Subject: FPV racing quadcopter, design wanted

Hello,

We build racing craft by hand, to order, for competition pilots. We need a complete five-inch-class quadcopter, flown through goggles with digital video. Pilots choose us for how a craft flies and how quickly it is repaired, so this is a premium product. We plan 400 a year.

Each rotor must lift 15 N at full stick. Supply is a six-cell lithium pack, 21 to 25.2 V. Full power comes in bursts of a few seconds. Without its pack the craft should weigh no more than 280 g. With the propellers turning it must stay inside our 300 mm square start pads. The pilot should see level ahead when the craft leans 40 to 50 degrees forward.

The pack weighs up to 0.23 kg, with a face of up to 80 x 40 mm. Pilots hold it with a strap of up to 20 x 2 mm. It has an XT60 connector. Pilots carry their own spares, so keep to the usual patterns: control boards on 20 x 20 mm holes, motors with four M3 holes on a 16 mm circle, propellers on an M5 shaft, and a 14 mm wide camera.

They race outdoors in dry weather, from -10 to 35 °C, and they crash. A bent arm must be changed at the field with hand keys and no soldering iron.

We are a small machining and electronics shop that also moulds and prints plastics. We cannot work carbon laminate, and our printers do not run polyurethane.

Regards

# The design

**1. What the brief asks of the structure**

Four rotors at 15 N give 60 N. If the craft comes out near 310 g, it weighs 0.54 kg with the heaviest pack, so thrust over mass is 60 / 0.54 = 111 m/s², about 11 g. The pack then pulls on its strap with 0.23 × 111 = 26 N. Each arm carries 15 N at its tip. Crashes are harder than this and can't be put into a number, so the arms must be cheap to replace.

**2. Rotor spacing: a tight square**

Three-bladed propellers 132 mm across stand on a 140 mm square. Neighbouring discs pass 8 mm apart, and the swept outline is 140 + 132 = 272 mm.

The start pad would allow 168 mm between motors. The arm would then grow from 73 to 93 mm between standoff and motor, and bend twice as far under the same lift. The wider square loses.

**3. Four separate arms between two plates**

A one-piece cross would need fewer screws, but one bent arm would scrap it and every motor would have to come off. I use four arms, each held between a bottom and a middle plate by two M3 screws 10.5 mm apart. One shape serves all four corners, because two arms are turned over.

Carbon laminate is ruled out, so arms and plates are aluminium 7075-T6. The arm is 5 mm thick and 8 mm wide at mid-length. Its weakest section is at the standoff's hole, where 6.4 mm of width is left: 15 × 73.3 / (6.4 × 5² / 6) = 41 MPa, against a yield of about 500 MPa. The tip rises about 0.3 mm.

The arm's slanted tip takes only two opposite motor lugs. That saves metal and two screws, and leaves each motor on two.

**4. The pack goes underneath**

On top, an 80 mm pack would reach 40 mm fore and aft of centre, into the antenna and the camera's hood. It therefore hangs under the bottom plate on a 4 mm rubber pad. The frame screws' heads are 1.65 mm high, which leaves 2.35 mm to the pack. The tied battery lead clears it by 0.9 mm.

The strap passes through the 5 mm gap between the plates. The stack screws' washers and low heads take 2.5 mm of that, so a 2 mm strap has 0.5 mm to spare. The price is that the craft lands on its pack. Crushed cells can burn, so a loose polycarbonate guard, 80 x 40 x 1 mm, comes in the box and goes under the pack, inside the strap. Like pack and strap it isn't in the model. Drop tests must confirm its thickness.

**5. Motor: direct drive**

An outrunner with a 22 x 7 mm stator, 2,160 rpm/V, gives 0.0044 N m/A.

- Torque at the 40 A limit is 0.176 N m. At an estimated 27,000 rpm that is 0.176 × 2,827 rad/s = 498 W.
- Lifting 15 N with a 132 mm disc takes 317 W in an ideal propeller, so ours must reach 64 %. That is demanding and goes on the test stand first.
- 27,000 rpm needs 27,000 / 2,160 = 12.5 V of back voltage. The emptiest pack gives 21 V, so current sets the limit, not voltage.

The air gap is 0.15 mm, so the bell's spigot and shaft bore are turned in one chucking. The spigot is 0.04 mm larger than the steel ring's bore; with both tolerances at least 0.019 mm remains. From 20 to -10 °C aluminium shrinks 24.9 × 11.4e-6 × 30 = 0.009 mm more than steel, so the ring stays tight. Retaining compound backs the fit.

Two 684 bearings sit against a land in the base's tube. The ground shaft is 3.99 mm, so it slides through both by hand. An M2 screw and washer hold it from below, and an O-ring preloads the pair. Lift puts about 15 / 2.07 mm² = 7 MPa into that screw.

**6. Propeller**

It is moulded in polycarbonate, with thick roots blended into a 12.4 mm hub. A blade of about 1.1 g at a mean radius of 28 mm pulls some 370 N at 33,000 rpm, the estimated speed in fast flight. With the bending from lift, I estimate 30 MPa at the root, still to be tested. The trailing edge is 0.75 mm because our moulds fill no thinner; it costs some efficiency.

Leaving out its nylon's drag, the M5 lock nut at 0.6 N m clamps with about 600 N. At a friction of 0.2 on a 4.2 mm mean radius, one face of the hub holds 0.5 N m against 0.176.

**7. Boards stacked in the middle**

Speed controller, flight controller and video transmitter stand on four M3 x 25 screws on the 20 x 20 mm pattern, with silicone grommets. Spacers of 4 mm leave a USB plug room over the motor pads. The screws end 0.5 mm under the top plate, and this stack sets the standoffs at 22 mm. The transmitter's shield lies 4 mm under a pierced top plate, in moving air.

**8. Camera and antenna mounts**

Both are sintered PA12, since printed polyurethane is ruled out. PA12 hardly stretches, so the sleeves are slit and grip the standoffs with one narrow ring each. Their lids are shut in between the standoff's shoulder and the top plate. The hood fixes the camera at 45 degrees; another tilt needs another mount.

**9. Leads**

Three 20 AWG leads run along the top of each arm under two ties, pass inside the standoff, and reach their pads from inboard. Two 12 AWG leads leave the tail on either side of a 470 µF capacitor and are tied to the rear right arm. The arms' outer edges are broken by 0.3 mm, since leads and ties cross them.

**10. Making, at 400 craft a year**

- Arms: milled, tumbled, anodised.
- Three plates: routed from 2 mm sheet, which needs no dies.
- Guard: routed from 1 mm polycarbonate sheet, with rounded corners.
- Standoffs (6061-T6): turned. Bells and motor bases (7075-T6): turned, then milled.
- Rotor rings: turned from mild steel. Shafts: stainless 420, turned, hardened, ground.
- Propellers: injection moulded in two hands, gated in the bore, which is then reamed.
- Mounts: sintered and reamed. Pad: cut by laser.
- Speed controller and flight controller: our own boards.
- Bought: stators, magnets, bearings, camera, transmitter, receiver, antenna, capacitor, plug, screws.

**11. Assembly**

1. Build each bell with shaft, ring and magnets, balance it with putty, and close the motor from below.
2. Press eight nuts into the middle plate; fit the stack screws.
3. Add arms and bottom plate, drive the frame screws, insulate the inner nuts, and turn the standoffs onto the screws' patched ends with soft-jawed pliers.
4. Fit the motors, lower the speed controller, solder the motor leads.
5. Add flight controller, antenna mount, transmitter and camera mount, then the top plate.
6. Tie the leads, stick on the pad, and fit the propellers last.

To change an arm, remove the pack, cut the ties, and undo two motor screws and two frame screws. The arm slides out and the motor stays on its leads.

**12. Check against the brief**

- 15 N per rotor, from 21 to 25.2 V: to be tested.
- 280 g without pack: missed. The estimate is 309 g, to be weighed, and the guard makes it 309 + 4 = 313 g; the aluminium frame costs about 30 g over laminate. Question to the buyer: may we buy the frame ready cut in laminate, and would you then accept about 313 - 30 = 283 g?
- 300 mm square: met, 272 mm.
- View at 40 to 50 degrees of lean: met, 45, fixed. At 40 or 50 the horizon lies 5 degrees from the picture's centre.
- Pack and strap: met at rest, with 0.9 mm and 0.5 mm to spare, but missed for hard landings: the pad is narrower than a 40 mm pack, which may rock onto the tied lead. The lead must move to the arm's top, out of the pack's reach. Its way past the motor leads, and a place for the plug clear of the propeller, have to be worked out.
- Usual patterns and XT60 connector: met, with boards on 20 x 20 mm holes, motors with four M3 holes on a 16 mm circle, an M5 shaft and a 14 mm camera. Only two of a motor's four holes are used.
- Digital video: camera and transmitter are fitted, but the match with the goggles isn't shown. Question to the buyer: which digital system do your pilots' goggles use?
- Arm change at the field: no soldering, but missed on tools. Besides hand keys it takes a cutter and new ties. It takes no fresh threadlocker, because the motor and frame screws have a nylon locking patch; how well the patch holds against vibration, new and reused, is to be tested. Bands opened by hand must replace the ties. They are wider, and the two ties by the rear right standoff are only 4.9 mm apart, so their places have to be worked out with the lead's new path.
- Full-power bursts: to be tested. On a nearly empty pack four motors take 4 × 498 / 21 = 95 A before losses, above the plug's 60 A rating, and the speed controller relies on flight air for cooling. So the flight controller, which reads the pack's current, lowers all four motor signals after 5 s above 60 A, until 60 A is left. On that pack this leaves 60 × 21 / 4 = 315 W a motor before losses, and a lift of at most 15 × (315 / 498)^(2/3) = 11 N. Heating tests of plug, board and windings must confirm the level and the time, and set the rest between bursts.
- -10 to 35 °C: rotor fit met in the cold by calculation; board heat at 35 °C to be tested.
- Premium price: not costed.

Windings and boards are open to dust, and there is no fuse or switch. Pulling the plug isolates the craft. Dust and short circuits stay open: the boards need a protective lacquer, the 0.15 mm air gaps a test run in dust, and a fuse that carries the bursts has to be sought.

The model below doesn't have the lead's new path, the hand-opened bands, the lacquer or a fuse yet. Next:

1. Draw and test the lead's path and the bands, and test the guard, the current limit and the patched screws: release waits for all five, and for every test named above, lift and blade strength first.
2. Get the buyer's answers: on laminate and weight before ordering frames, and on the goggles before ordering cameras and transmitters.
3. Choose the boards' lacquer and seek the fuse before release.

design.py (build123d, millimetres) builds the pieces and their assembly, and ends with product, the parts list, where each made piece names the folder of its shop programs. Its other words: bodies: what moves as one, the first standing still; joins: how the copies of a body hold; joints: a tree, each at 0 in the pose drawn; flexible: thin and springy; cables: drawn only; order: each copy with the way it comes from, and how far; show: about six seconds of the product at work; in_place: wound, tied or threaded where it sits; yearly: how many are made in a year; spec: the ratings, loads, sizes and flows of such a product; drives: what moves each axis; tools: tool points with their payload; balances: it walks, flies, swims or balances; tolerances: datums, sizes and fits that matter, by piece. Part 1 of 2:

FILE: design.py
"""Five-inch FPV racing quadcopter, 6S, digital video. x to its right, y forward, z up."""
from math import acos, atan2, cos, degrees, dist, hypot, radians, sin, sqrt

from build123d import *


# ---- Layout
MOTOR_X, MOTOR_Y = 70, 70  # a square X, 198 across the diagonal
POST_X, POST_Y = 12.5, 24.5
STACK = 10  # half of the 20 x 20 board pattern
CORNERS = [(1, -1), (1, 1), (-1, 1), (-1, -1)]  # rear right, front right, front left, rear left
SENSES = [1, -1, 1, -1]  # anticlockwise is 1: the propellers turn outward at the nose
BLADE_ANGLES = [30, 27, 39, 27]
BELL_ANGLES = [33, 26, 20, 24]
ARM_ANGLE = degrees(atan2(MOTOR_Y - POST_Y, MOTOR_X - POST_X))
ARM_L = hypot(MOTOR_X - POST_X, MOTOR_Y - POST_Y)  # from the standoff to the motor

# ---- Screws and nuts
M2, M3, M5 = 2, 3, 5
M2_CORE, M3_CORE, M3_CLEAR, CAP_SCREW_L = 1.6, 2.5, 3.2, 8
PRESS_FLANGE_D, PRESS_FLANGE_T = 5.6, 1
PRESS_HOLE, PRESS_KNURL_D, PRESS_NUT_L = 4.2, 4.28, 1.9
THIN_NUT_AF, THIN_NUT_T, STACK_WASHER_D, STACK_WASHER_T = 5.5, 1.5, 6, 0.5
NUT_AF, NUT_FLANGE_D, NUT_FLANGE_T, NUT_HEX_TOP, NUT_H = 8, 11.4, 1.1, 3.3, 5

ARM_T, ARM_W, PLATE_T = 5, 8, 2
EDGE_BREAK = 0.3  # on the edges that leads, ties and the battery's strap pass over
ARM_ROOT_W = 9.6
ROOT_SCREW = 10.5  # the second screw lies this far inside the standoff
ROOT_GAP, ROOT_R, ROOT_Y = 0.05, 1.5, (12.8, 20)  # left and right arm butt on the centre line
PAD_R, PAD_BULGE, PAD_HOLE = 3.3, 1.9, 4.5
PAD_IN, PAD_OUT, ROOT_BLEND = (17.5, 10), (27, 50), (10, 30)  # hollows in the arm's edges: place and radius
BOTTOM_LOBE, BOTTOM_WAIST_R, BOTTOM_END_R = 5, 57, 14
MIDDLE_LOBE, MIDDLE_STACK_LOBE, MIDDLE_WAIST_R, MIDDLE_NOTCH_R, MIDDLE_END_R = 4.4, 4.3, 24, 10, 13
RUBBER_T, RUBBER_LOBE_AT, RUBBER_LOBE, RUBBER_WAIST_R, HEAD_ROOM = 4, (7.5, 20.5), 3, 60, 6.4  # keeps the pack off screw heads, leads and ties
INSULATOR = (16, 9, 0.25)  # over the steel nuts under each end of the speed controller
TOP_LOBE, TOP_WAIST_R, TOP_NOSE_R, TOP_TAIL_R = 3.6, 72, 20, 10.3
TOP_CHAMFER, WINDOW_R = 0.5, 1
TOP_RHOMBUS = [(0, -0.9), (2.3, 3.5), (0, 7.9), (-2.3, 3.5)]  # centres of the windows' corners
TOP_TRIANGLES = [[(7.3, 7.4), (8.8, 19.4), (3.2, 15.8)], [(7.4, -0.3), (3.4, -7.5), (8.9, -14.8)]]
TIE_SLOT_AT, TIE_SLOT = (2.5, -15.3), (4.8, 1.7)
POST_D, POST_L, POST_THREAD, POST_PLAIN = 5, 22, 7.5, 0.8
NECK_D, NECK_L, NECK_EDGE = 4.3, 1.5, 0.1  # the mounts hang on this shoulder

# ---- Heights: the craft is level, and its lowest point, the battery plug, is on the floor
Z_ARM = 15
Z_BOTTOM = Z_ARM - PLATE_T
Z_PACK = Z_BOTTOM - RUBBER_T
Z_MIDDLE = Z_ARM + ARM_T
Z_DECK = Z_MIDDLE + PLATE_T
Z_POST = Z_DECK + PRESS_FLANGE_T
Z_TOP = Z_POST + POST_L

# ---- Motor 2207, 2160 rpm/V, 12 teeth and 14 poles; heights are from its mounting face
LUG_PCD, LUG_D, LUG_H, FOOT_D, LUG_RELIEF, WEB_R = 16, 5, 3, 4.8, 0.9, 8
LUG = LUG_PCD / 2 * cos(radians(45))
COLUMN_D, TUBE_D, LAND_D = 11.8, 10.56, 8
BEARING_BORE, BEARING_D, BEARING_W, INNER_RING_D, OUTER_RING_BORE = 4, 9, 4, 5.6, 6  # 684ZZ
BALL_D, BALL_PCD, RACE_PLAY = 1.6, 6.5, 0.02
BEARING_Z, BEARING_PRESS = (3.5, 11.3), 0.012
TUBE_TOP = BEARING_Z[1] + BEARING_W
STATOR_D, STATOR_H, STATOR_BORE, STATOR_Z, TEETH = 22, 7, 10.6, 8, 12
YOKE_D, TOOTH_W, SHOE_T, SLOT_MOUTH = 13.2, 1.7, 0.6, 1.5
WIRE_D, COIL_START, COIL_BUILD = 0.62, 6.95, (0.8, 0.95, 1.1, 1.3, 1.45)
POLES, MAGNET_W, AIR_GAP, BOND = 14, 4.2, 0.15, 0.03
BELL_D, RING_Z, RING_H = 27.3, 7.5, 10
RING_BORE = 24.9  # leaves the wall that carries the magnets' flux under 1.7 T
RIM_Z = RING_Z + RING_H
RIM_BAND, RIM_CHAMFER, SEAT_Z, SEAT_D, CROWN_R = 0.5, 0.9, 21.5, 11.6, 14
RING_PRESS, BELL_BORE, BELL_FLOOR = 0.04, 23.4, 17.2
SPIGOT_D, MAGNET_TOP = RING_BORE + RING_PRESS, STATOR_Z + STATOR_H
COMB_D, COMB_L, COMB_SLOT = RING_BORE - 0.1, 1.5, MAGNET_W + 2 * BOND  # the spigot ends in a comb that spaces the magnets
PUTTY = (0.7, 3, 1.6)  # thickness, width and height of the dab that balances a rotor; its place differs in each
SPOKE_PAIRS, SPOKE_SPREAD, SPOKE_W, WINDOW_START, WINDOW_END, WINDOW_CORNER = 5, 29, 0.8, 6.3, 12, 0.8
WINDOW_FOOT = BELL_FLOOR - 0.1  # the windows break through the floor and end on the spigot
SHAFT_TOP, SHAFT_BORE = 33.2, 2.2
JOURNAL_D = BEARING_BORE - 0.01  # it slides through both bearings by hand, so that the O-ring preloads them and the bell pulls off
HUB_BORE, HUB_PRESS, SHAFT_BORE_L = 5.5, 0.03, 14
M5_PITCH, THREAD_L, THREAD_CHAMFER = 0.8, 8, 0.55
COLLAR_D, COLLAR_T, SHAFT_TAP_L, SHAFT_DRILL_L = 7, 0.8, 5.6, 7.5
ORING_CORD, SHIM_D, SHIM_T, WASHER_D, WASHER_T = 1, 5.6, 0.3, 5, 0.3
LEAD_IN = 0.3
TORQUE_CONSTANT, RATED_AMPS, PEAK_AMPS = 0.0044, 20, 40  # N m an ampere, and the current in the winding

# ---- Propeller 5.2 x 3.7, three blades; the bore fits the standard M5 shaft
BLADES, PROP_HUB_D, PROP_HUB_H, PROP_BORE, PROP_DRAFT = 3, 12.4, 6.3, 5.04, 0.6
POCKET_D, POCKET_L = 1.8, 4.6  # core the hub out from below, between the blades
CAMBER, ROOT_FILLET = 0.04, 1.2
TRAILING_T = 0.75  # polycarbonate fills no thinner edge
BLADE_ROWS = [  # station, leading edge (across, height), trailing edge (across, height), thickness
    (3.2, (4.0, 4.6), (-3.6, 2.0), 4.0),
    (7.5, (5.4, 5.4), (-4.8, 1.2), 3.5),
    (13, (6.5, 6.2), (-6.0, 0.6), 2.5),
    (21, (7.7, 6.9), (-6.7, 0.55), 1.75),
    (31, (8.2, 6.9), (-6.0, 1.2), 1.4),
    (42, (7.6, 6.2), (-4.6, 2.2), 1.3),
    (52, (5.8, 5.3), (-3.5, 2.7), 1.2),  # the outer blade is as thin as fills
    (59, (3.7, 4.6), (-3.3, 2.9), 1.1),
    (63.5, (1.5, 4.0), (-3.7, 3.0), 1.0),
    (65.9, (-1.6, 3.4), (-4.0, 3.0), 0.8),
]

# ---- Board stack
BOARD_T, BOARD_HOLE = 1.6, 4
GROMMET_D, GROMMET_LIP, SPACER_D, SPACER_L, CAP_NUT_L = 5.5, 1.5, 5, 4, 3  # the spacer leaves a USB plug room over the motor pads
GROMMET_L, STACK_SCREW_L = BOARD_T + 2 * GROMMET_LIP, 25
Z_ESC = Z_DECK + THIN_NUT_T + GROMMET_LIP
Z_FC = Z_ESC + GROMMET_L + SPACER_L
Z_VTX = Z_FC + GROMMET_L
ESC_W, ESC_L, ESC_R, ESC_TAB_W, ESC_TAB_END = 35, 41.4, 2, 15.2, -24
PHASE_X, PHASE_PITCH, PHASE_PAD = 15.8, 6.9, (2.4, 5)
PHASE_Y = [PHASE_PITCH * k for k in (2.5, 1.5, 0.5)]
POWER_AT, POWER_PAD = (4.5, -20.6), (5, 5.8)  # the leads leave on either side of the capacitor
CAP_LEAD_Y, CAP_HOLE = -18.7, 0.8  # the capacitor's leads go through the battery pads
SOLDER_H, SOLDER_SKIRT, POWER_SOLDER, STRANDS_D = 1.8, 0.3, (4.6, 4, 2.8), 2.4
FC_W, FC_R = 28, 3
VTX_W, VTX_L, VTX_R = 28, 32, 2
VTX_SHIELD, VTX_SOCKET, VTX_SOCKET_Y = (13, 20, 1.2), (4.3, 7.4, 2.9), 3.3
VTX_PAD_Y, VTX_SPARE_Y = [-7, -5.2, -3.4, -1.6], [-13.6, -12.2]
VTX_CHIP, VTX_CHIPS, VTX_CHIP_PITCH = (1.6, 0.8, 0.7), 8, 1.3
RX_SIZE, RX_AT, TAPE = (10, 10, 3), (6.8, 5.6), (7.4, 6.4, 0.6)  # on the antenna mount, out of the transmitter's heat: to the right, and under the top plate
RX_SOCKET, RX_SOCKET_Y, RX_PLUG, RX_PITCH = (5.4, 2.4, 1.75), -11.9, (4.2, 3, 1.2), 0.8  # JST SUR, four ways
CAP_D, CAP_L, CAP_END, CAP_RISE, CAP_PITCH, CAP_WIRE = 10, 16, -39.6, 8.4, 5, 0.6
CAP_BENDS, CAP_TAIL = (1.4, 4.6), 0.3  # the leads run this far out, slant this far down, and are clipped short under the board
BED_W, BED_COVER = 7, 1
Z_CAP, Z_LEAD = Z_ESC + CAP_RISE, Z_ESC + BOARD_T
POWER_JOINTS, POWER_START, Z_STRANDS = [(i * POWER_AT[0], POWER_AT[1] - 0.6) for i in (1, -1)], ESC_TAB_END - 0.3, Z_LEAD + STRANDS_D / 2 + 0.1

TILT, CAMERA_Y, CAMERA_Z = 45, 33.4, Z_ARM + 19.8  # the hood fixes the tilt: another tilt is another mount
CAMERA_W, CAMERA_H, CAMERA_BACK, CAMERA_FRONT = 14, 16, -5, 2.2
BARREL_D, LENS_D, LENS_START, LENS_END, GLASS_D, GLASS_RISE = 9, 12.2, 8, 12.6, 9.6, 1.3
SLEEVE_D, SLEEVE_L, MOUNT_WALL, MOUNT_PLAY = 7.2, 19, 1.6, 0.2
LID_HOLE = NECK_D + 0.1  # each sleeve's lid is shut in between the standoff's shoulder and the top plate
SLEEVE_BORE, GRIP_LAND, SLIT_W, SLEEVE_SLIT = 4.9, 1.6, 0.8, 200  # slit on its inner side, a sleeve springs over the knurl where TPU would stretch
BOX_FRONT, BOX_FOOT, BOX_R, CHEEK_WEB = 3.4, Z_ARM + 9.5, 1.2, (27, 30)
CHEEK_PAD_D = 5  # the camera is clamped between two pads
HOOD_ROWS = [(BOX_FRONT, 14.4, 16.4, 3), (5, 14.3, 15, 5.6), (9, 14.3, 14.8, 6.2), (15, 14.3, 14.8, 6.2)]  # place, width, height, corner
VISOR_W, SCALLOP_W, SCALLOP_FLOOR = 7.4, 11, 12.4

# ---- Antenna and its mount
ANTENNA_LEAN, ANTENNA_Y, ANTENNA_Z = 46, -37.1, Z_ARM + 40.7
ANTENNA_D, ANTENNA_L, ANTENNA_PROUD, ANTENNA_STEM = 12.6, 11, 0.7, (3.6, 4)
CUP_MOUTH, CUP_D, CUP_L, CUP_R = 14.6, 15.8, 14.5, 4
CUP_BORE, CUP_GRIP_L, RIBS, RIB_ARC = 12.5, 4, 3, 30
COAX_WAY, PUSH_HOLE, PUSH_HOLE_AT = 3, 2.2, 4.5  # a pin through the second hole pushes the antenna out by its case
COLLAR_L, BRIDGE_Y, PLINTH_W, PLINTH_END, NOTCH_PLAY = 7.5, (-26, -21), 11, -33, 0.3
COLLAR_SLIT, SADDLE_GAP = 120, 1  # the capacitor floats with its board, clear of the mount

# ---- Leads, plug and ties; places along an arm are from its standoff
PHASE_WIRE, POWER_WIRE, SIGNAL_WIRE, RX_WIRE = 1.7, 4, 0.8, 0.55  # 20, 12 and 28 AWG silicone, and 32 AWG
TIE_W, TIE_T, TIE_HEAD = 2.5, 0.9, (4.6, 4.6, 3.4)
TIE_INNER, TIE_OUTER, TIE_SHIFTED = 9.3, 49, 14.2
SHRINK_ROWS, SHRINK_WALL = [(51, 6.6, 2.6), (57.5, 8.6, 4.4), (64, 8.6, 5.8)], 0.35  # place, width, height
PLUG_W, PLUG_H, PLUG_L, PLUG_KEY, PLUG_WALL, PIN_D, PIN_PITCH = 15.6, 8.2, 13, 2.6, 0.9, 3.5, 7.2  # XT60
PLUG_RIM, SHEATH_L, SHEATH_END = (0.4, 1.4), 11, (11.5, 6.4)
PLUG_AT, PLUG_TURN, PLUG_DIP = (26.8, 0.8), 7, 18

UP = (Align.CENTER, Align.CENTER, Align.MIN)
DOWN = (Align.CENTER, Align.CENTER, Align.MAX)


def on_arm(u, v, z=0, corner=(1, 1)):
    """The point u along an arm from its standoff and v across it, toward the craft's nose or tail."""
    c, s = cos(radians(ARM_ANGLE)), sin(radians(ARM_ANGLE))
    return (corner[0] * (POST_X + u * c - v * s), corner[1] * (POST_Y + u * s + v * c), z)


def to_arm(x, y):
    """A point of the front right quarter, along and across its arm."""
    return tuple(Vector(x - POST_X, y - POST_Y).rotate(Axis.Z, -ARM_ANGLE))[:2]


def quarters(x, y):
    return [(i * x, j * y) for i, j in CORNERS]


def hollow(a, b, radius):
    """The hollow arc, outside an anticlockwise outline, that touches the lobes a and b (x, y, r)."""
    span, ra, rb = dist(a[:2], b[:2]), a[2] + radius, b[2] + radius
    turn = atan2(b[1] - a[1], b[0] - a[0]) - acos((ra * ra + span * span - rb * rb) / (2 * ra * span))
    return (a[0] + ra * cos(turn), a[1] + ra * sin(turn), -radius)


def belt(circles):
    """The face inside a belt that runs anticlockwise round the circles (x, y, r); r is negative for a hollow."""
    runs, edges = [], []
    for a, b in zip(circles, circles[1:] + circles[:1]):
        lean = (a[2] - b[2]) / dist(a[:2], b[:2])
        out = atan2(b[1] - a[1], b[0] - a[0]) - acos(lean if abs(lean) < 1 - 1e-9 else round(lean))
        runs.append([Vector(c[0] + c[2] * cos(out), c[1] + c[2] * sin(out)) for c in (a, b)] + [Vector(-sin(out), cos(out))])
    for (_, enter, heading), (leave, arrive, _) in zip(runs[-1:] + runs, runs):
        edges.append(Edge.make_tangent_arc(enter, heading, leave))
        if (arrive - leave).length > 1e-6:
            edges.append(Edge.make_line(leave, arrive))
    return Face(Wire(edges))


def lobed(lobes, radii):
    """The face whose lobes (x, y, r) are joined by hollow arcs of these radii."""
    return belt([c for a, b, r in zip(lobes, lobes[1:] + lobes[:1], radii) for c in (a, hollow(a, b, r))])


def turned(profile):
    """The face of a turned piece from its (radius, height) corners, ready to revolve about z."""
    return Face(Wire.make_polygon([(r, 0, z) for r, z in profile]))


POST_HOLES, STACK_HOLES = quarters(POST_X, POST_Y), quarters(STACK, STACK)
ROOT_AT = on_arm(-ROOT_SCREW, 0)[:2]
ROOT_HOLES = quarters(*ROOT_AT)
ARM_HOLES = [(-ROOT_SCREW, 0), (0, 0), (ARM_L - LUG, -LUG), (ARM_L + LUG, LUG)]
LUG_HOLES = quarters(LUG, LUG)


# ---------------------------------------------------------------- Frame
def arm_outline():
    half, swell = ARM_W / 2, (ARM_ROOT_W - ARM_W) / 2
    heel, toe = [(*to_arm(ROOT_GAP + ROOT_R, y), ROOT_R) for y in ROOT_Y]
    return belt([
        heel, (-ROOT_SCREW, -swell, half), (0, -swell, half),
        (ROOT_BLEND[0], -half - ROOT_BLEND[1], -ROOT_BLEND[1]),
        (ARM_L - PAD_IN[0], -half - PAD_IN[1], -PAD_IN[1]),
        (*ARM_HOLES[2], PAD_R), (ARM_L + PAD_BULGE, -PAD_BULGE, PAD_R), (*ARM_HOLES[3], PAD_R),
        (ARM_L - PAD_OUT[0], half + PAD_OUT[1], -PAD_OUT[1]),
        (ROOT_BLEND[0], half + ROOT_BLEND[1], -ROOT_BLEND[1]),
        (0, swell, half), toe])


def make_arm():
    """One shape for all four: two are turned over. The slanted pad takes two opposite lugs of the motor."""
    with BuildPart() as arm:
        extrude(arm_outline(), ARM_T, dir=(0, 0, 1))
        chamfer(arm.faces().filter_by(Axis.Z).edges(), EDGE_BREAK)
        with Locations(*ARM_HOLES):
            Hole(M3_CLEAR / 2)
        with Locations((ARM_L, 0)):
            Hole(PAD_HOLE / 2)  # under the shaft's screw
    return arm.part


def bottom_outline():
    return lobed([(x, y, BOTTOM_LOBE) for x, y in POST_HOLES], [BOTTOM_WAIST_R, BOTTOM_END_R] * 2)


def make_bottom_plate():
    with BuildPart() as plate:
        with BuildSketch():
            add(bottom_outline())
        extrude(amount=PLATE_T)
        chamfer(plate.faces().sort_by(Axis.Z)[-1].edges(), EDGE_BREAK)
        with Locations(*POST_HOLES, *ROOT_HOLES, *STACK_HOLES):  # the last four let the key reach the stack screws
            Hole(M3_CLEAR / 2)
    return plate.part


def middle_outline():
    side = [(POST_X, -POST_Y, MIDDLE_LOBE), (STACK, -STACK, MIDDLE_STACK_LOBE), (STACK, STACK, MIDDLE_STACK_LOBE), (POST_X, POST_Y, MIDDLE_LOBE)]
    return lobed(side + [(-x, -y, r) for x, y, r in side], [MIDDLE_NOTCH_R, MIDDLE_WAIST_R, MIDDLE_NOTCH_R, MIDDLE_END_R] * 2)


def make_middle_plate():
    with BuildPart() as plate:
        with BuildSketch():
            add(middle_outline())
        extrude(amount=PLATE_T)
        with Locations(*POST_HOLES, *ROOT_HOLES):
            Hole(PRESS_HOLE / 2)
        with Locations(*STACK_HOLES):
            Hole(M3_CLEAR / 2)
    return plate.part


def top_outline():
    return lobed([(x, y, TOP_LOBE) for x, y in POST_HOLES], [TOP_WAIST_R, TOP_NOSE_R, TOP_WAIST_R, TOP_TAIL_R])


def top_windows(more=0):
    """The lattice: a rhombus between four triangles."""
    mirrored = [[(-x, y) for x, y in reversed(corners)] for corners in TOP_TRIANGLES]
    return [belt([(x, y, WINDOW_R + more) for x, y in corners]) for corners in [TOP_RHOMBUS, *TOP_TRIANGLES, *mirrored]]


def make_top_plate():
    with BuildPart() as plate:
        with BuildSketch():
            add(top_outline())
            add(top_windows(), mode=Mode.SUBTRACT)
        extrude(amount=PLATE_T)
        chamfer([edge for window in plate.faces().sort_by(Axis.Z)[-1].inner_wires() for edge in window.edges()], TOP_CHAMFER)
        with BuildSketch():
            with Locations(TIE_SLOT_AT, (-TIE_SLOT_AT[0], TIE_SLOT_AT[1])):
                SlotOverall(*TIE_SLOT, rotation=90)
        extrude(amount=PLATE_T, mode=Mode.SUBTRACT)
        with Locations(*POST_HOLES):
            Hole(M3_CLEAR / 2)
    return plate.part


def make_standoff():
    """Diamond-knurled between its plain foot and its neck, M3 at both ends."""
    with BuildPart() as post:
        Cylinder(POST_D / 2, POST_L - NECK_L, align=UP)
        chamfer(post.edges().sort_by(Axis.Z)[0], LEAD_IN)
        Cylinder(NECK_D / 2, POST_L, align=UP)
        chamfer(post.edges().sort_by(Axis.Z)[-1], NECK_EDGE)
        Hole(M3_CORE / 2)
        Cylinder(M3 / 2, POST_THREAD, align=UP, mode=Mode.SUBTRACT)
        with Locations((0, 0, POST_L)):
            Hole(M3 / 2, POST_THREAD)
    return post.part


def rubber_outline():
    lobes = [(x, y, RUBBER_LOBE) for x, y in quarters(*RUBBER_LOBE_AT)]
    right, left = [[a, hollow(a, b, RUBBER_WAIST_R), b] for a, b in (lobes[:2], lobes[2:])]
    with BuildSketch(mode=Mode.PRIVATE) as outline:
        add(belt(right + left))
        with Locations((0, ROOT_AT[1]), (0, -ROOT_AT[1])):
            SlotCenterToCenter(2 * ROOT_AT[0], HEAD_ROOM, mode=Mode.SUBTRACT)
    return outline.face()


def make_battery_pad():
    """Self-adhesive non-slip rubber, with a slot round each pair of root screws."""
    with BuildPart() as pad:
        extrude(rubber_outline(), RUBBER_T, dir=(0, 0, 1))
    return pad.part


# ---------------------------------------------------------------- Motor
def base_outline():
    return lobed([(x, y, LUG_D / 2) for x, y in LUG_HOLES], [WEB_R] * 4)


def make_motor_base():
    """Open base: four M3 lugs on the standard 16 mm circle, a shoulder for the stator and two bearing seats."""
    seat, land, tube, low, high = (BEARING_D - BEARING_PRESS) / 2, LAND_D / 2, TUBE_D / 2, BEARING_Z[0] + BEARING_W, BEARING_Z[1]
    with BuildPart() as base:
        with BuildSketch(Plane.XY.offset(LUG_RELIEF)):
            add(base_outline())
            Circle(COLUMN_D / 2 - 1, mode=Mode.SUBTRACT)
        extrude(amount=LUG_H - LUG_RELIEF)
        with Locations(*LUG_HOLES):
            Cylinder(FOOT_D / 2, LUG_H, align=UP)
        revolve(turned([
            (seat + LEAD_IN, LUG_RELIEF), (COLUMN_D / 2, LUG_RELIEF), (COLUMN_D / 2, STATOR_Z), (tube, STATOR_Z),
            (tube, TUBE_TOP - LEAD_IN), (tube - LEAD_IN / 2, TUBE_TOP), (seat + LEAD_IN / 2, TUBE_TOP), (seat, TUBE_TOP - LEAD_IN),
            (seat, high), (land, high), (land, low), (seat, low), (seat, LUG_RELIEF + LEAD_IN)]), Axis.Z)
        with Locations(*LUG_HOLES):
            Hole(M3 / 2)
    return base.part


def make_stator_core():
    """Epoxy-coated stack of 0.2 mm laminations."""
    with BuildPart() as core:
        with BuildSketch():
            Circle(STATOR_D / 2)
            Circle(STATOR_D / 2 - SHOE_T, mode=Mode.SUBTRACT)
            with PolarLocations(STATOR_D / 2, TEETH, start_angle=180 / TEETH):
                Rectangle(4 * SHOE_T, SLOT_MOUTH, mode=Mode.SUBTRACT)
            with PolarLocations(0, TEETH):
                Rectangle((STATOR_D - SHOE_T) / 2, TOOTH_W, align=(Align.MIN, Align.CENTER))
            Circle(YOKE_D / 2)
            Circle(STATOR_BORE / 2, mode=Mode.SUBTRACT)
        extrude(amount=STATOR_H)
    return core.part


def make_stator_winding():
    """Twelve coils of enamelled wire, linked in delta under the yoke."""
    with BuildPart() as coil:
        for turn, build in enumerate(COIL_BUILD):
            with BuildSketch(Plane.YZ.offset(COIL_START + turn * WIRE_D)):
                with Locations((0, STATOR_H / 2)):
                    RectangleRounded(TOOTH_W + 2 * build, STATOR_H + 2 * build, build + WIRE_D / 2)
            extrude(amount=WIRE_D)
        with Locations((0, 0, STATOR_H / 2)):
            Box(STATOR_D, TOOTH_W, STATOR_H, mode=Mode.SUBTRACT)
    with BuildPart() as winding:
        with BuildSketch(Plane.XY.offset(-COIL_BUILD[0] - WIRE_D / 2)):
            Circle(COIL_START + 1.5 * WIRE_D)
            Circle(COIL_START + 0.5 * WIRE_D, mode=Mode.SUBTRACT)
        extrude(amount=WIRE_D)
        with PolarLocations(0, TEETH):
            add(coil.part)
    return winding.part


def make_rotor_ring():
    """The steel ring that closes the magnets' flux is the bell's skirt."""
    with BuildPart() as ring:
        Cylinder(BELL_D / 2, RING_H, align=UP)
        Hole(RING_BORE / 2)
        chamfer(ring.edges().filter_by(GeomType.CIRCLE), LEAD_IN / 2)
    return ring.part


def make_magnet():
    with BuildPart() as magnet:
        with BuildSketch():
            Circle(RING_BORE / 2 - BOND)
            Circle(STATOR_D / 2 + AIR_GAP, mode=Mode.SUBTRACT)
            Rectangle(RING_BORE, MAGNET_W, align=(Align.MIN, Align.CENTER), mode=Mode.INTERSECT)
        extrude(amount=STATOR_H)
    return magnet.part


def bell_windows():
    """One narrow and one wide window; the pair stands five times round the bell."""
    windows, pitch = [], 360 / SPOKE_PAIRS
    for start, span in ((-SPOKE_SPREAD / 2, SPOKE_SPREAD), (SPOKE_SPREAD / 2, pitch - SPOKE_SPREAD)):
        with BuildSketch(mode=Mode.PRIVATE) as window:
            Circle(WINDOW_END)
            Circle(WINDOW_START, mode=Mode.SUBTRACT)
            with Locations(Rot(Z=start) * Pos(0, SPOKE_W / 2)):
                Rectangle(BELL_D, BELL_D, align=(Align.MIN, Align.MIN), mode=Mode.INTERSECT)
            with Locations(Rot(Z=start + span) * Pos(0, -SPOKE_W / 2)):
                Rectangle(BELL_D, BELL_D, align=(Align.MIN, Align.MAX), mode=Mode.INTERSECT)
            fillet(window.vertices(), WINDOW_CORNER)
        windows.append(window.face())
    return windows


def make_bell():
    """Spoked top of the rotor: the propeller's seat, the shaft's bore, a press seat for the ring and a slot for each magnet's end."""
    rim, foot, shoulder = BELL_D / 2, MAGNET_TOP - COMB_L, RIM_Z + RIM_BAND + RIM_CHAMFER
    windows = bell_windows()
    with BuildPart() as slot:
        with BuildSketch(Plane.YZ.offset(STATOR_D / 2)):
            Polygon((0, foot), (COMB_SLOT / 2 + LEAD_IN, foot), (COMB_SLOT / 2, foot + LEAD_IN), (COMB_SLOT / 2, MAGNET_TOP), (0, MAGNET_TOP), align=None)
            mirror(about=Plane.YZ)
        extrude(amount=(BELL_D - STATOR_D) / 2)
    with BuildPart() as bell:
        with BuildSketch(Plane.XZ):
            with BuildLine():
                Polyline((SEAT_D / 2, SEAT_Z), (HUB_BORE / 2, SEAT_Z), (HUB_BORE / 2, BELL_FLOOR + LEAD_IN), (HUB_BORE / 2 + LEAD_IN, BELL_FLOOR),
                         (BELL_BORE / 2, BELL_FLOOR), (BELL_BORE / 2, foot), (COMB_D / 2 - LEAD_IN / 2, foot), (COMB_D / 2, foot + LEAD_IN / 2), (COMB_D / 2, MAGNET_TOP),
                         (SPIGOT_D / 2, MAGNET_TOP + LEAD_IN), (SPIGOT_D / 2, RIM_Z), (rim, RIM_Z), (rim, RIM_Z + RIM_BAND), (rim - RIM_CHAMFER, shoulder))
                RadiusArc((rim - RIM_CHAMFER, shoulder), (SEAT_D / 2, SEAT_Z), -CROWN_R)
            make_face()
        revolve(axis=Axis.Z)
        with BuildSketch(Plane.XY.offset(WINDOW_FOOT)):
            with PolarLocations(0, SPOKE_PAIRS):
                add(windows)
        extrude(amount=SEAT_Z - WINDOW_FOOT, mode=Mode.SUBTRACT)
        with PolarLocations(0, POLES):
            add(slot.part, mode=Mode.SUBTRACT)
    return bell.part


def make_balancing_putty():
    with BuildPart() as dab:
        with BuildSketch():
            Circle(BELL_BORE / 2)
            Circle(BELL_BORE / 2 - PUTTY[0], mode=Mode.SUBTRACT)
            Rectangle(BELL_BORE, PUTTY[1], align=(Align.MIN, Align.CENTER), mode=Mode.INTERSECT)
        extrude(amount=-PUTTY[2])
    return dab.part


def make_shaft():
    """Hollow, hardened and ground; M5 for the propeller nut, a press seat for the bell and a journal for the 684 bearings."""
    journal, seat, collar, foot = JOURNAL_D / 2, (HUB_BORE + HUB_PRESS) / 2, BELL_FLOOR - COLLAR_T, BEARING_Z[0]
    with BuildPart() as shaft:
        revolve(turned([
            (0, foot), (journal - LEAD_IN, foot), (journal, foot + LEAD_IN), (journal, collar), (COLLAR_D / 2, collar), (COLLAR_D / 2, BELL_FLOOR),
            (seat, BELL_FLOOR), (seat, SEAT_Z - 2 * LEAD_IN), (M5 / 2, SEAT_Z - LEAD_IN / 3),
            (M5 / 2, SHAFT_TOP - THREAD_CHAMFER), (M5 / 2 - THREAD_CHAMFER, SHAFT_TOP), (0, SHAFT_TOP)]), Axis.Z)
        with Locations((0, 0, SHAFT_TOP)):
            Hole(SHAFT_BORE / 2, SHAFT_BORE_L)
        with Locations(Plane(origin=(0, 0, foot), z_dir=(0, 0, -1))):
            Hole(M2 / 2, SHAFT_TAP_L)
            Hole(M2_CORE / 2, SHAFT_DRILL_L)
    return shaft.part


# ---------------------------------------------------------------- Propeller
def camber_point(row, t, lift=0):
    """The point t of the way from a section's leading to its trailing edge, lifted off the camber line."""
    x, (y0, z0), (y1, z1), _ = row
    return Vector(x, y0 + (y1 - y0) * t, z0 + (z1 - z0) * t + 4 * CAMBER * hypot(y1 - y0, z1 - z0) * t * (1 - t) + lift)


def blade_section(row):
    """An aerofoil with a round nose and tail, thickest just past a third of its chord at the root and at three fifths at the tip."""
    half = lambda t: (row[3] - TRAILING_T * 0.6) * 1.3 * sqrt(t) * (1 - t) + TRAILING_T / 2 * sqrt(t)
    steps, reach = [k / 6 for k in range(-6, 7)], TRAILING_T / 2
    skin = Edge.make_spline([camber_point(row, s * s, half(s * s) * (1 if s > 0 else -1)) for s in steps], parameters=steps)
    return Face(Wire([skin, Edge.make_bezier(skin @ 1, skin @ 1 + (skin % 1) * reach, skin @ 0 - (skin % 0) * reach, skin @ 0)]))


def hub_pockets():
    with BuildPart() as pins:
        with PolarLocations((PROP_BORE + PROP_HUB_D) / 4, BLADES, start_angle=180 / BLADES):
            Cone(POCKET_D / 2, POCKET_D / 2 - POCKET_L * sin(radians(PROP_DRAFT)), POCKET_L, align=UP)
    return pins.part


def make_propeller_ccw():
    """Seen from above it turns anticlockwise. The blades' thick roots blend into the hub, whose bore fits the M5 shaft."""
    lean, pockets = PROP_HUB_H * sin(radians(PROP_DRAFT)), hub_pockets()
    with BuildPart() as blade:
        loft([blade_section(row) for row in BLADE_ROWS])
    with BuildPart() as propeller:
        with Locations((0, 0, PROP_HUB_H / 2)):
            Cone(PROP_HUB_D / 2 + lean / 2, PROP_HUB_D / 2 - 3 * lean / 2, 2 * PROP_HUB_H, rotation=(0, 0, 180 / BLADES))
        with PolarLocations(0, BLADES):
            add(blade.part)
        fillet([edge for edge in propeller.edges().filter_by(GeomType.BSPLINE) if hypot(edge.center().X, edge.center().Y) < PROP_HUB_D / 2], ROOT_FILLET)
        with BuildSketch():
            Circle(PROP_HUB_D)
        extrude(amount=-PROP_HUB_H, mode=Mode.SUBTRACT)
        with BuildSketch(Plane.XY.offset(PROP_HUB_H)):
            Circle(PROP_HUB_D / 2 + ROOT_FILLET)
        extrude(amount=PROP_HUB_H, mode=Mode.SUBTRACT)
        Hole(PROP_BORE / 2)
        add(pockets, mode=Mode.SUBTRACT)
    return propeller.part


def make_propeller_cw():
    other_hand = make_propeller_ccw()
    with BuildPart() as propeller:
        mirror(other_hand, about=Plane.XZ)
    return propeller.part


# ---------------------------------------------------------------- Printed mounts
CAMERA_PLANE = Plane(origin=(0, CAMERA_Y, CAMERA_Z), x_dir=(-1, 0, 0), z_dir=(0, cos(radians(TILT)), sin(radians(TILT))))
ANTENNA_PLANE = Plane(origin=(0, ANTENNA_Y, ANTENNA_Z), x_dir=(1, 0, 0), z_dir=(0, -sin(radians(ANTENNA_LEAN)), cos(radians(ANTENNA_LEAN))))


def post_room(length, slit):
    """A standoff's room in a sleeve, down from z = 0: the lid's hole, a sliding bore, a gripping ring with its lead-in, and a slit at this angle."""
    tight, free, ramp = SLEEVE_BORE / 2, POST_D / 2 + MOUNT_PLAY, GRIP_LAND / 2
    with BuildPart() as room:
        revolve(turned([(0, 0), (LID_HOLE / 2, 0), (LID_HOLE / 2, -NECK_L), (free, -NECK_L), (free, GRIP_LAND + 2 * ramp - length),
                        (tight, GRIP_LAND + ramp - length), (tight, ramp - length), (free, -length), (0, -length)]), Axis.Z)
        with Locations(Rot(Z=slit) * Pos(Z=-length)):
            Box(POST_D, SLIT_W, length, align=(Align.MIN, Align.CENTER, Align.MIN))
    return room.part


def post_rooms(y, length, slit):
    return [Pos(i * POST_X, y, Z_TOP) * post_room(length, 90 + i * (slit - 90)) for i in (1, -1)]


def antenna_room():
    """The antenna's seat, down from z = 0. Three ribs with a lead-in grip it, and the cup's wall gives between them."""
    tight, free, ramp, deep = CUP_BORE / 2, ANTENNA_D / 2 + MOUNT_PLAY, GRIP_LAND / 2, ANTENNA_L - ANTENNA_PROUD
    with BuildPart() as rib:
        revolve(turned([(free, 0), (tight, -ramp), (tight, -CUP_GRIP_L), (free, -CUP_GRIP_L - ramp)]), Axis.Z, RIB_ARC)
    with BuildPart() as room:
        Cylinder(free, deep, align=DOWN)
        with PolarLocations(0, RIBS, start_angle=90 - RIB_ARC / 2):
            add(rib.part, mode=Mode.SUBTRACT)
        Cylinder(ANTENNA_STEM[0] / 2 + NOTCH_PLAY, deep + ANTENNA_STEM[1] + NOTCH_PLAY, align=DOWN)
        Cylinder(COAX_WAY / 2, 2 * CUP_L, align=DOWN)
        with Locations((0, -PUSH_HOLE_AT)):
            Cylinder(PUSH_HOLE / 2, 2 * CUP_L, align=DOWN)
    return room.part


def make_camera_mount():
    """Two sleeves on the front standoffs carry a box for the 14 mm camera and a hood round its lens."""
    wide, high, bores = CAMERA_W + 2 * MOUNT_WALL, CAMERA_H + 2 * MOUNT_WALL, post_rooms(POST_Y, SLEEVE_L, SLEEVE_SLIT)
    inside, mouth = CAMERA_W / 2 + MOUNT_PLAY, HOOD_ROWS[-1][0]
    chin, brow = [CAMERA_PLANE.from_local_coords((0, side * high / 2, BOX_FRONT)) for side in (-1, 1)]
    with BuildPart() as box:
        with BuildSketch(Plane.YZ):
            Polygon((CHEEK_WEB[0], BOX_FOOT), (chin.Y - chin.Z + BOX_FOOT, BOX_FOOT), (chin.Y, chin.Z), (brow.Y, brow.Z), (CHEEK_WEB[0], brow.Z - brow.Y + CHEEK_WEB[0]), align=None)
        extrude(amount=wide / 2, both=True)
        fillet([edge for edge in box.edges() if edge.center().Y > CHEEK_WEB[1] and edge.center().Z > BOX_FOOT + 1], BOX_R)
    with BuildPart() as mount:
        with BuildSketch(Plane.XY.offset(Z_TOP - SLEEVE_L)):
            with Locations((POST_X, POST_Y)):
                Circle(SLEEVE_D / 2)
            Polygon((POST_X, POST_Y), (POST_X, POST_Y + SLEEVE_D / 2 - 1), (wide / 2, CHEEK_WEB[1]), (inside, CHEEK_WEB[1]), (inside, CHEEK_WEB[0]), align=None)
            mirror(about=Plane.YZ)
        extrude(amount=SLEEVE_L)
        add(box.part)
        for place, w, h, corner in HOOD_ROWS:
            with BuildSketch(CAMERA_PLANE.offset(place)):
                RectangleRounded(w, h, corner)
        loft(ruled=True)
        with BuildSketch(Plane(CAMERA_PLANE.origin, CAMERA_PLANE.x_dir, -CAMERA_PLANE.y_dir)):  # scallops leave a visor above and below the lens
            Polygon((SCALLOP_W / 2, SCALLOP_FLOOR), (wide / 2, SCALLOP_FLOOR), (wide / 2, mouth), (VISOR_W / 2, mouth), align=None)
            mirror(about=Plane.YZ)
        extrude(amount=high / 2, both=True, mode=Mode.SUBTRACT)
        with BuildSketch(CAMERA_PLANE.offset(CAMERA_FRONT + MOUNT_PLAY)):
            Rectangle(2 * inside, CAMERA_H + 2 * MOUNT_PLAY)
        extrude(amount=-SLEEVE_L, mode=Mode.SUBTRACT)
        with BuildSketch(CAMERA_PLANE):
            Circle(LENS_D / 2 + MOUNT_PLAY)
        extrude(amount=mouth, mode=Mode.SUBTRACT)
        with Locations(*[Plane(origin=(i * CAMERA_W / 2, CAMERA_Y, CAMERA_Z), z_dir=(i, 0, 0)) for i in (1, -1)]):
            Cone(CHEEK_PAD_D / 2 - 3 * MOUNT_PLAY, CHEEK_PAD_D / 2 - MOUNT_PLAY, MOUNT_PLAY, align=UP)
            with Locations((0, 0, MOUNT_WALL)):
                CounterSinkHole(M2 / 2 + 0.1, 2.25, MOUNT_WALL, 90)
        add(bores, mode=Mode.SUBTRACT)
    return mount.part


def make_antenna_mount():
    """Two collars on the rear standoffs, a bridge that fills the top plate's notch, the antenna's cup and a hollow over the capacitor."""
    foot, rim = Z_TOP - COLLAR_L, ANTENNA_PLANE.offset(-ANTENNA_PROUD)
    bores, seat = post_rooms(-POST_Y, COLLAR_L, COLLAR_SLIT), antenna_room()
    notch = hollow((-POST_X, -POST_Y, TOP_LOBE), (POST_X, -POST_Y, TOP_LOBE), TOP_TAIL_R)
    with BuildPart() as cup:
        with Locations(rim):
            Cone(CUP_D / 2, CUP_MOUTH / 2, CUP_L, align=DOWN)
        fillet(cup.faces().sort_by(Axis.Z)[0].edges(), CUP_R)
    with BuildPart() as mount:
        with BuildSketch(Plane.XY.offset(foot)):
            with Locations((POST_X, -POST_Y), (-POST_X, -POST_Y)):
                Circle(SLEEVE_D / 2)
            with Locations((0, sum(BRIDGE_Y) / 2)):
                Rectangle(2 * POST_X, BRIDGE_Y[1] - BRIDGE_Y[0])
        extrude(amount=COLLAR_L)
        with BuildSketch(Plane.XY.offset(Z_TOP)):
            with Locations(notch[:2]):
                Circle(TOP_TAIL_R - NOTCH_PLAY)
            with Locations((0, sum(BRIDGE_Y) / 2)):
                Rectangle(2 * POST_X, BRIDGE_Y[1] - BRIDGE_Y[0], mode=Mode.INTERSECT)
        extrude(amount=PLATE_T)
        with BuildSketch(Plane.XY.offset(foot)):
            with Locations((0, (PLINTH_END + BRIDGE_Y[1]) / 2)):
                RectangleRounded(PLINTH_W, BRIDGE_Y[1] - PLINTH_END, CUP_R)
        extrude(amount=COLLAR_L + PLATE_T)
        add(cup.part)
        with Locations(rim):
            add(seat, mode=Mode.SUBTRACT)
        with BuildSketch(Plane.XZ.offset(-CAP_END)):
            with Locations((0, Z_CAP)):
                Circle(CAP_D / 2 + SADDLE_GAP)
        extrude(amount=-CAP_L - SADDLE_GAP, mode=Mode.SUBTRACT)
        add(bores, mode=Mode.SUBTRACT)
    return mount.part


# ---------------------------------------------------------------- Boards
def esc_outline():
    with BuildSketch(mode=Mode.PRIVATE) as outline:
        RectangleRounded(ESC_W, ESC_L, ESC_R)
        with Locations((0, ESC_TAB_END / 2)):
            Rectangle(ESC_TAB_W, -ESC_TAB_END)
        fillet(outline.vertices().filter_by(lambda corner: abs(corner.X) < STACK), ESC_R / 2)
    return outline.face()


def fc_outline():
    with BuildSketch(mode=Mode.PRIVATE) as outline:
        RectangleRounded(FC_W, FC_W, FC_R)
    return outline.face()


def stack_board(outline):
    """A bare board with the 20 x 20 pattern of grommet holes."""
    with BuildPart() as board:
        extrude(outline, BOARD_T, dir=(0, 0, 1))
        with Locations(*STACK_HOLES):
            Hole(BOARD_HOLE / 2)
    return board.part


def make_speed_controller():
    bare = stack_board(esc_outline())
    with BuildPart() as board:
        add(bare)
        with Locations((CAP_PITCH / 2, CAP_LEAD_Y), (-CAP_PITCH / 2, CAP_LEAD_Y)):
            Hole(CAP_HOLE / 2)
    return board.part


def make_flight_controller():
    return stack_board(fc_outline())


# ---------------------------------------------------------------- Bought units
def make_video_transmitter():
    with BuildPart() as unit:
        with BuildSketch():
            RectangleRounded(VTX_W, VTX_L, VTX_R)
            with Locations(*STACK_HOLES):
                Circle(BOARD_HOLE / 2, mode=Mode.SUBTRACT)
        extrude(amount=BOARD_T)
        with Locations((0, 0, BOARD_T)):
            Box(*VTX_SHIELD, align=UP)  # radio and video encoder under their shield, in the air that passes under the top plate
        with Locations((1.6 - VTX_W / 2, 0, BOARD_T)):
            with GridLocations(0, VTX_CHIP_PITCH, 1, VTX_CHIPS):
                Box(*VTX_CHIP, align=UP)  # chip capacitors along the left edge
        with Locations((0, VTX_L / 2 - 2.5, BOARD_T)):
            Box(10, 3, 1, align=UP)  # camera socket
        with Locations((0, 2.5 - VTX_L / 2, BOARD_T)):
            Cylinder(1.3, 1.3, align=UP)  # U.FL socket
        with Locations(*[(VTX_W / 2 - 1, y, BOARD_T / 2) for y in VTX_PAD_Y]):
            Box(2, 1.2, BOARD_T + 1)  # solder pads, round the edge
        with Locations(*[(VTX_W / 2 - 0.5, y, BOARD_T / 2) for y in VTX_SPARE_Y]):
            Box(1.2, 0.9, BOARD_T + 0.2)  # spare pads
    return unit.part


def make_update_socket():
    with BuildPart() as socket:
        Box(*VTX_SOCKET, align=(Align.MAX, Align.CENTER, Align.MIN))
        with Locations((0, 0, VTX_SOCKET[2] / 2)):
            Box(6, VTX_SOCKET[1] - 1.2, VTX_SOCKET[2] - 1.2, mode=Mode.SUBTRACT)
    return socket.part


def make_receiver():
    """Sleeved board; its ceramic antenna is at the lower edge, away from the top plate"""
    with BuildPart() as unit:
        Box(*RX_SIZE, align=UP)
        fillet(unit.edges().filter_by(Axis.Y), 0.8)
    return unit.part


def make_foam_tape():
    with BuildPart() as tape:
        Box(*TAPE, align=UP)
    return tape.part


def make_receiver_plug(grip=0.04):
    """Keyed by a rib along its back, and held by friction on its flanks."""
    with BuildPart() as plug:
        Box(RX_PLUG[0] + grip, *RX_PLUG[1:], align=(Align.CENTER, Align.MAX, Align.CENTER))
        with Locations((0, 0, RX_PLUG[2] / 2)):
            Box(RX_PITCH, RX_PLUG[1], 0.2, align=(Align.CENTER, Align.MAX, Align.CENTER))
    return plug.part


def make_receiver_socket():
    plug = make_receiver_plug(grip=0)
    with BuildPart() as socket:
        Box(*RX_SOCKET)
        with Locations((0, RX_SOCKET[1] / 4)):
            add(plug, mode=Mode.SUBTRACT)
    return socket.part


def make_insulator():
    with BuildPart() as tape:
        Box(*INSULATOR, align=UP)
    return tape.part


def make_camera():
    with BuildPart() as camera:
        with BuildSketch(Plane.XY.offset(CAMERA_BACK)):
            RectangleRounded(CAMERA_W, CAMERA_H, 1)
        extrude(amount=CAMERA_FRONT - CAMERA_BACK)
        revolve(turned([(0, 0), (BARREL_D / 2, 0), (BARREL_D / 2, LENS_START), (LENS_D / 2, LENS_START + 1), (LENS_D / 2, LENS_END - 0.4), (LENS_D / 2 - 0.4, LENS_END),
                        (GLASS_D / 2 + 0.4, LENS_END), (GLASS_D / 2, LENS_END - 0.6), (0, LENS_END - 0.6)]), Axis.Z)
        with Locations(*[Plane(origin=(i * CAMERA_W / 2, 0, 0), z_dir=(i, 0, 0)) for i in (1, -1)]):
            Hole(M2 / 2, 3.2)
    return camera.part


def make_lens():
    with BuildPart() as lens:
        with BuildSketch(Plane.XZ):
            with BuildLine():
                Polyline((0, GLASS_RISE), (0, 0), (GLASS_D / 2, 0))
                TangentArc((0, GLASS_RISE), (GLASS_D / 2, 0), tangent=(1, 0))
            make_face()
        revolve(axis=Axis.Z)
    return lens.part


def make_antenna():
    with BuildPart() as antenna:
        Cylinder(ANTENNA_D / 2, ANTENNA_L, align=DOWN)
        fillet(antenna.edges().filter_by(GeomType.CIRCLE), 0.6)
        Cylinder(ANTENNA_STEM[0] / 2, ANTENNA_L + ANTENNA_STEM[1], align=DOWN)
    return antenna.part

def make_capacitor():
    """Sleeved can along -y from its seal; its two leads bend down to the battery pads."""
    reach, drop = CAP_LEAD_Y - CAP_END - CAP_L, CAP_RISE + CAP_TAIL
    with BuildPart() as capacitor:
        with BuildSketch(Plane.XZ):
            Circle(CAP_D / 2)
        extrude(amount=CAP_L)
        fillet(capacitor.edges().filter_by(GeomType.CIRCLE), 0.6)
        with Locations(Plane.XZ.offset(CAP_L)):
            Hole(CAP_D / 2 - 1.3, 0.4)
        for x in (CAP_PITCH / 2, -CAP_PITCH / 2):
            with BuildLine():
                FilletPolyline((x, 0, 0), (x, CAP_BENDS[0], 0), (x, reach, -CAP_BENDS[1]), (x, reach, -drop), radius=1.5)
            with BuildSketch(Plane.XZ):
                with Locations((x, 0)):
                    Circle(CAP_WIRE / 2)
            sweep()
    return capacitor.part


def make_capacitor_vent():
    """The can's bare end with its scored cross."""
    with BuildPart() as vent:
        Cylinder(CAP_D / 2 - 1.3, 0.3, align=UP)
        with Locations((0, 0, 0.3)):
            Box(CAP_D - 3.5, 0.25, 0.2, mode=Mode.SUBTRACT)
            Box(0.25, CAP_D - 3.5, 0.2, mode=Mode.SUBTRACT)
    return vent.part


def make_capacitor_bed():
    """Staking compound round the two leads, between the can's seal and the board."""
    capacitor, joint, seal, axis = make_capacitor(), make_battery_joint(), CAP_END + CAP_L, Z_CAP - Z_LEAD
    with BuildPart() as bed:
        with BuildSketch(Plane.YZ):
            Polygon((seal, 0), (CAP_LEAD_Y + BED_COVER, 0), (CAP_LEAD_Y + BED_COVER, axis - CAP_BENDS[1] + BED_COVER / 2),
                    (seal + CAP_BENDS[0] + BED_COVER / 2, axis + BED_COVER), (seal, axis + BED_COVER), align=None)
        extrude(amount=BED_W / 2, both=True)
        with Locations((0, seal, axis)):
            add(capacitor, mode=Mode.SUBTRACT)
        with Locations(*POWER_JOINTS):
            add(joint, mode=Mode.SUBTRACT)
    return bed.part


def plug_section(less=0):
    """XT60: a rectangle keyed by two cut corners."""
    w, h, key = PLUG_W / 2 - less, PLUG_H / 2 - less, PLUG_KEY - less / 2
    return Face(Wire.make_polygon([(0, -w, -h), (0, w - key, -h), (0, w, key - h), (0, w, h - key), (0, w - key, h), (0, -w, h)]))


def make_battery_plug():
    with BuildPart() as plug:
        extrude(plug_section(), PLUG_L, dir=(1, 0, 0))
        extrude(plug_section(-PLUG_RIM[0]), PLUG_RIM[1], dir=(1, 0, 0))
        fillet(plug.edges().filter_by(Axis.X), 0.7)
        extrude(plug_section(PLUG_WALL).moved(Pos(PLUG_L / 2)), PLUG_L, dir=(1, 0, 0), mode=Mode.SUBTRACT)
        with BuildSketch(Plane.YZ):
            with GridLocations(PIN_PITCH, 0, 2, 1):
                Circle(PIN_D / 2)
        extrude(amount=PLUG_L - 1)
    return plug.part


def make_plug_sheath():
    with BuildPart() as sheath:
        with BuildSketch(Plane.YZ):
            RectangleRounded(PLUG_W, PLUG_H, PLUG_KEY)
        with BuildSketch(Plane.YZ.offset(-SHEATH_L)):
            RectangleRounded(*SHEATH_END, PLUG_KEY)
        loft()
        with BuildSketch(Plane.YZ):
            SlotOverall(SHEATH_END[0] - 1.6, POWER_WIRE + 0.6)
        extrude(amount=-SHEATH_L, mode=Mode.SUBTRACT)
    return sheath.part


def make_lead_sleeve():
    """Heat-shrink over the three leads where they leave the motor."""
    with BuildPart() as sleeve:
        for wall, mode in ((0, Mode.ADD), (SHRINK_WALL, Mode.SUBTRACT)):
            for u, wide, high in SHRINK_ROWS:
                with BuildSketch(Plane.YZ.offset(u)):
                    with Locations((0, high / 2)):
                        RectangleRounded(wide - 2 * wall, high - 2 * wall, 1.2 - wall)
            loft(mode=mode)
    return sleeve.part


def solder(wide, long, high):
    """The dome of solder in which a lead ends."""
    with BuildPart() as joint:
        with BuildSketch():
            RectangleRounded(wide, long, 1.3)
        extrude(amount=high)
        fillet(joint.faces().sort_by(Axis.Z)[-1].edges(), 1.2)
    return joint.part


def make_solder_joint():
    """It runs down round the board's edge, which lies toward +x."""
    long, edge = PHASE_PAD[1] - 0.6, ESC_W / 2 - PHASE_X
    dome = solder(PHASE_PAD[0] + 0.4, long, SOLDER_H)
    with BuildPart() as joint:
        with Locations((0, 0, SOLDER_SKIRT)):
            Box(edge + SOLDER_SKIRT, long / 2, BOARD_T + SOLDER_SKIRT, align=(Align.MIN, Align.CENTER, Align.MAX))
        fillet(joint.faces().sort_by(Axis.X)[-1].edges(), SOLDER_SKIRT / 2)
        Box(2 * edge, long, 2 * BOARD_T, align=DOWN, mode=Mode.SUBTRACT)
        add(dome)
    return joint.part


def make_battery_joint():
    """The lead's bare strands lie along the pad; its insulation begins beyond the board."""
    dome = solder(*POWER_SOLDER)
    with BuildPart() as joint:
        add(dome)
        with BuildSketch(Plane.XZ):
            with Locations((0, Z_STRANDS - Z_LEAD)):
                Circle(STRANDS_D / 2)
        extrude(amount=POWER_JOINTS[0][1] - POWER_START)
    return joint.part


def cable_tie(bundle, head):
    """A strap drawn tight round circles (across, height, radius) of the arm's section, and its ratchet head."""
    inside, outside = [Plane.YZ * belt([(v, z, r + more) for v, z, r in bundle]) for more in (0, TIE_T)]
    with BuildPart() as tie:
        with Locations(head):
            Box(*TIE_HEAD, align=DOWN)
            fillet(tie.edges(), 0.7)
            with Locations((0, 0, -TIE_HEAD[2])):
                Box(TIE_W + 0.4, TIE_T + 0.6, 2, mode=Mode.SUBTRACT)
        extrude(outside, TIE_W / 2, both=True)
        extrude(inside, TIE_HEAD[0], both=True, mode=Mode.SUBTRACT)
    return tie.part


TIE_PLAY, LEAD_Z = 0.02, ARM_T + SHRINK_WALL + PHASE_WIRE / 2 + 0.05
ARM_CORNERS = [(i * (ARM_W / 2 - EDGE_BREAK), ARM_T / 2 + j * (ARM_T / 2 - EDGE_BREAK), EDGE_BREAK + TIE_PLAY) for i, j in CORNERS]
ARM_BUNDLE = [*ARM_CORNERS[:2], *[(i * (PHASE_WIRE + 0.05), LEAD_Z, PHASE_WIRE / 2 + 0.1) for i in (1, -1)], *ARM_CORNERS[2:]]
POWER_LANES, LEAD_SLANT = [(3, -2.2), (7.7, -0.9)], 0.7  # red and black are tied slantwise under the arm's edge, above the pack's top
POWER_BUNDLE = [(*POWER_LANES[0], POWER_WIRE / 2), (POWER_LANES[1][0] + LEAD_SLANT, POWER_LANES[1][1], POWER_WIRE / 2 + 0.2)]


def make_arm_tie():
    return cable_tie(ARM_BUNDLE, Pos(0, ARM_W / 2 - 0.8, -TIE_PLAY))


def make_side_tie():
    """The tie beside the battery lead has its head on the arm's flank."""
    return cable_tie(ARM_BUNDLE, Pos(0, ARM_W / 2 + TIE_PLAY, ARM_T / 2) * Rot(X=90))


def make_lead_tie():
    return cable_tie([*POWER_BUNDLE, *ARM_CORNERS[1:]], Pos(0, -ARM_W / 2 + 0.8, -TIE_PLAY))


# ---------------------------------------------------------------- Standard parts
def ring(outside, bore, length):
    with BuildPart() as part:
        Cylinder(outside / 2, length, align=UP)
        Hole(bore / 2)
    return part.part


def hexagon(key):
    return RegularPolygon(key / 2, 6, major_radius=False, mode=Mode.PRIVATE).face()


def six_lobes(across, lobe, flute):
    """The hexalobular socket of ISO 10664."""
    return lobed([((across / 2 - lobe) * cos(radians(turn)), (across / 2 - lobe) * sin(radians(turn)), lobe) for turn in range(0, 360, 60)], [flute] * 6)


def screw(d, length, head, socket, key_depth):
    """A socket screw from its head's (radius, height) corners."""
    top = head[-1][1]
    with BuildPart() as part:
        revolve(turned([(0, -length), (0.4 * d, -length), (d / 2, 0.1 * d - length), *head, (0, top)]), Axis.Z)
        with BuildSketch(Plane.XY.offset(top)):
            add(socket)
        extrude(amount=-key_depth, mode=Mode.SUBTRACT)
    return part.part


CAP_HEAD_M3, T10 = [(1.5, 0), (2.75, 0), (2.75, 2.7), (2.5, 3)], (2.8, 0.26, 0.56)  # ISO 14579
CAP_HEAD_M2 = [(1, 0), (1.9, 0), (1.9, 1.8), (1.75, 2)]  # ISO 4762
LOW_HEAD_M3 = [(1.5, 0), (2.75, 0), (2.75, 1.7), (2.45, 2)]  # DIN 7984
BUTTON_HEAD_M3 = [(1.5, 0), (2.85, 0), (2.85, 0.25), (2.6, 0.66), (2, 1.25), (1.25, 1.65)]  # ISO 7380
SUNK_HEAD_M2 = [(1, -1.24), (2.24, 0)]  # ISO 10642


def make_top_screw():
    return screw(M3, CAP_SCREW_L, CAP_HEAD_M3, six_lobes(*T10), 1.3)


def make_motor_screw():
    return screw(M3, CAP_SCREW_L, CAP_HEAD_M3, six_lobes(*T10), 1.3)


def make_post_screw():
    return screw(M3, 16, BUTTON_HEAD_M3, hexagon(2), 1)


def make_root_screw():
    return screw(M3, 10, BUTTON_HEAD_M3, hexagon(2), 1)


def make_stack_screw():
    return screw(M3, STACK_SCREW_L, LOW_HEAD_M3, hexagon(2), 1.4)


def make_shaft_screw():
    return screw(M2, 5, CAP_HEAD_M2, hexagon(1.5), 1.1)


def make_camera_screw():
    return screw(M2, 4, SUNK_HEAD_M2, hexagon(1.3), 0.9)


def make_press_nut():
    with BuildPart() as nut:
        Cylinder(PRESS_FLANGE_D / 2, PRESS_FLANGE_T, align=UP)
        Cylinder(PRESS_KNURL_D / 2, PRESS_NUT_L, align=DOWN)
        Hole(M3 / 2)
    return nut.part


def make_stack_nut():
    with BuildPart() as nut:
        with BuildSketch():
            RegularPolygon(THIN_NUT_AF / 2, 6, major_radius=False)
            Circle(M3 / 2, mode=Mode.SUBTRACT)
        extrude(amount=THIN_NUT_T)
    return nut.part


def make_propeller_nut():
    with BuildPart() as nut:
        with BuildSketch():
            RegularPolygon(NUT_AF / 2, 6, major_radius=False)
        extrude(amount=NUT_HEX_TOP)
        revolve(turned([(0, 0), (NUT_AF, 0), (NUT_AF / 2, NUT_HEX_TOP), (0, NUT_HEX_TOP)]), Axis.Z, mode=Mode.INTERSECT)
        Cylinder(NUT_AF / 2 - 0.1, NUT_H, align=UP)
        fillet(nut.faces().sort_by(Axis.Z)[-1].edges(), 1)
        revolve(turned([(0, 0), (NUT_FLANGE_D / 2, 0), (NUT_FLANGE_D / 2, NUT_FLANGE_T / 2), (NUT_AF / 2, NUT_FLANGE_T * 1.3), (0, NUT_FLANGE_T * 1.3)]), Axis.Z)
        Hole(M5 / 2)
    return nut.part


def make_grommet():
    with BuildPart() as grommet:
        lip, waist = GROMMET_D / 2, BOARD_HOLE / 2
        revolve(turned([(M3 / 2, -GROMMET_LIP), (lip, -GROMMET_LIP), (lip, 0), (waist, 0), (waist, BOARD_T), (lip, BOARD_T),
                        (lip, BOARD_T + GROMMET_LIP), (M3 / 2, BOARD_T + GROMMET_LIP)]), Axis.Z)
    return grommet.part


def make_stack_washer():
    return ring(STACK_WASHER_D, M3_CLEAR, STACK_WASHER_T)


def make_stack_spacer():
    return ring(SPACER_D, M3_CLEAR, SPACER_L)


def make_stack_cap():
    return ring(SPACER_D, M3, CAP_NUT_L)


def make_bearing_outer():
    with BuildPart() as outer:
        Cylinder(BEARING_D / 2, BEARING_W, align=UP)
        Hole(OUTER_RING_BORE / 2)
        with Locations((0, 0, BEARING_W / 2)):
            Torus(BALL_PCD / 2, BALL_D / 2)
    return outer.part


def make_bearing_inner():
    """The balls run in its deep groove, and hold it both ways along the shaft."""
    with BuildPart() as inner:
        Cylinder(INNER_RING_D / 2, BEARING_W, align=UP)
        Hole(BEARING_BORE / 2)
        with Locations((0, 0, BEARING_W / 2)):
            Torus(BALL_PCD / 2, BALL_D / 2 + RACE_PLAY, mode=Mode.SUBTRACT)
    return inner.part
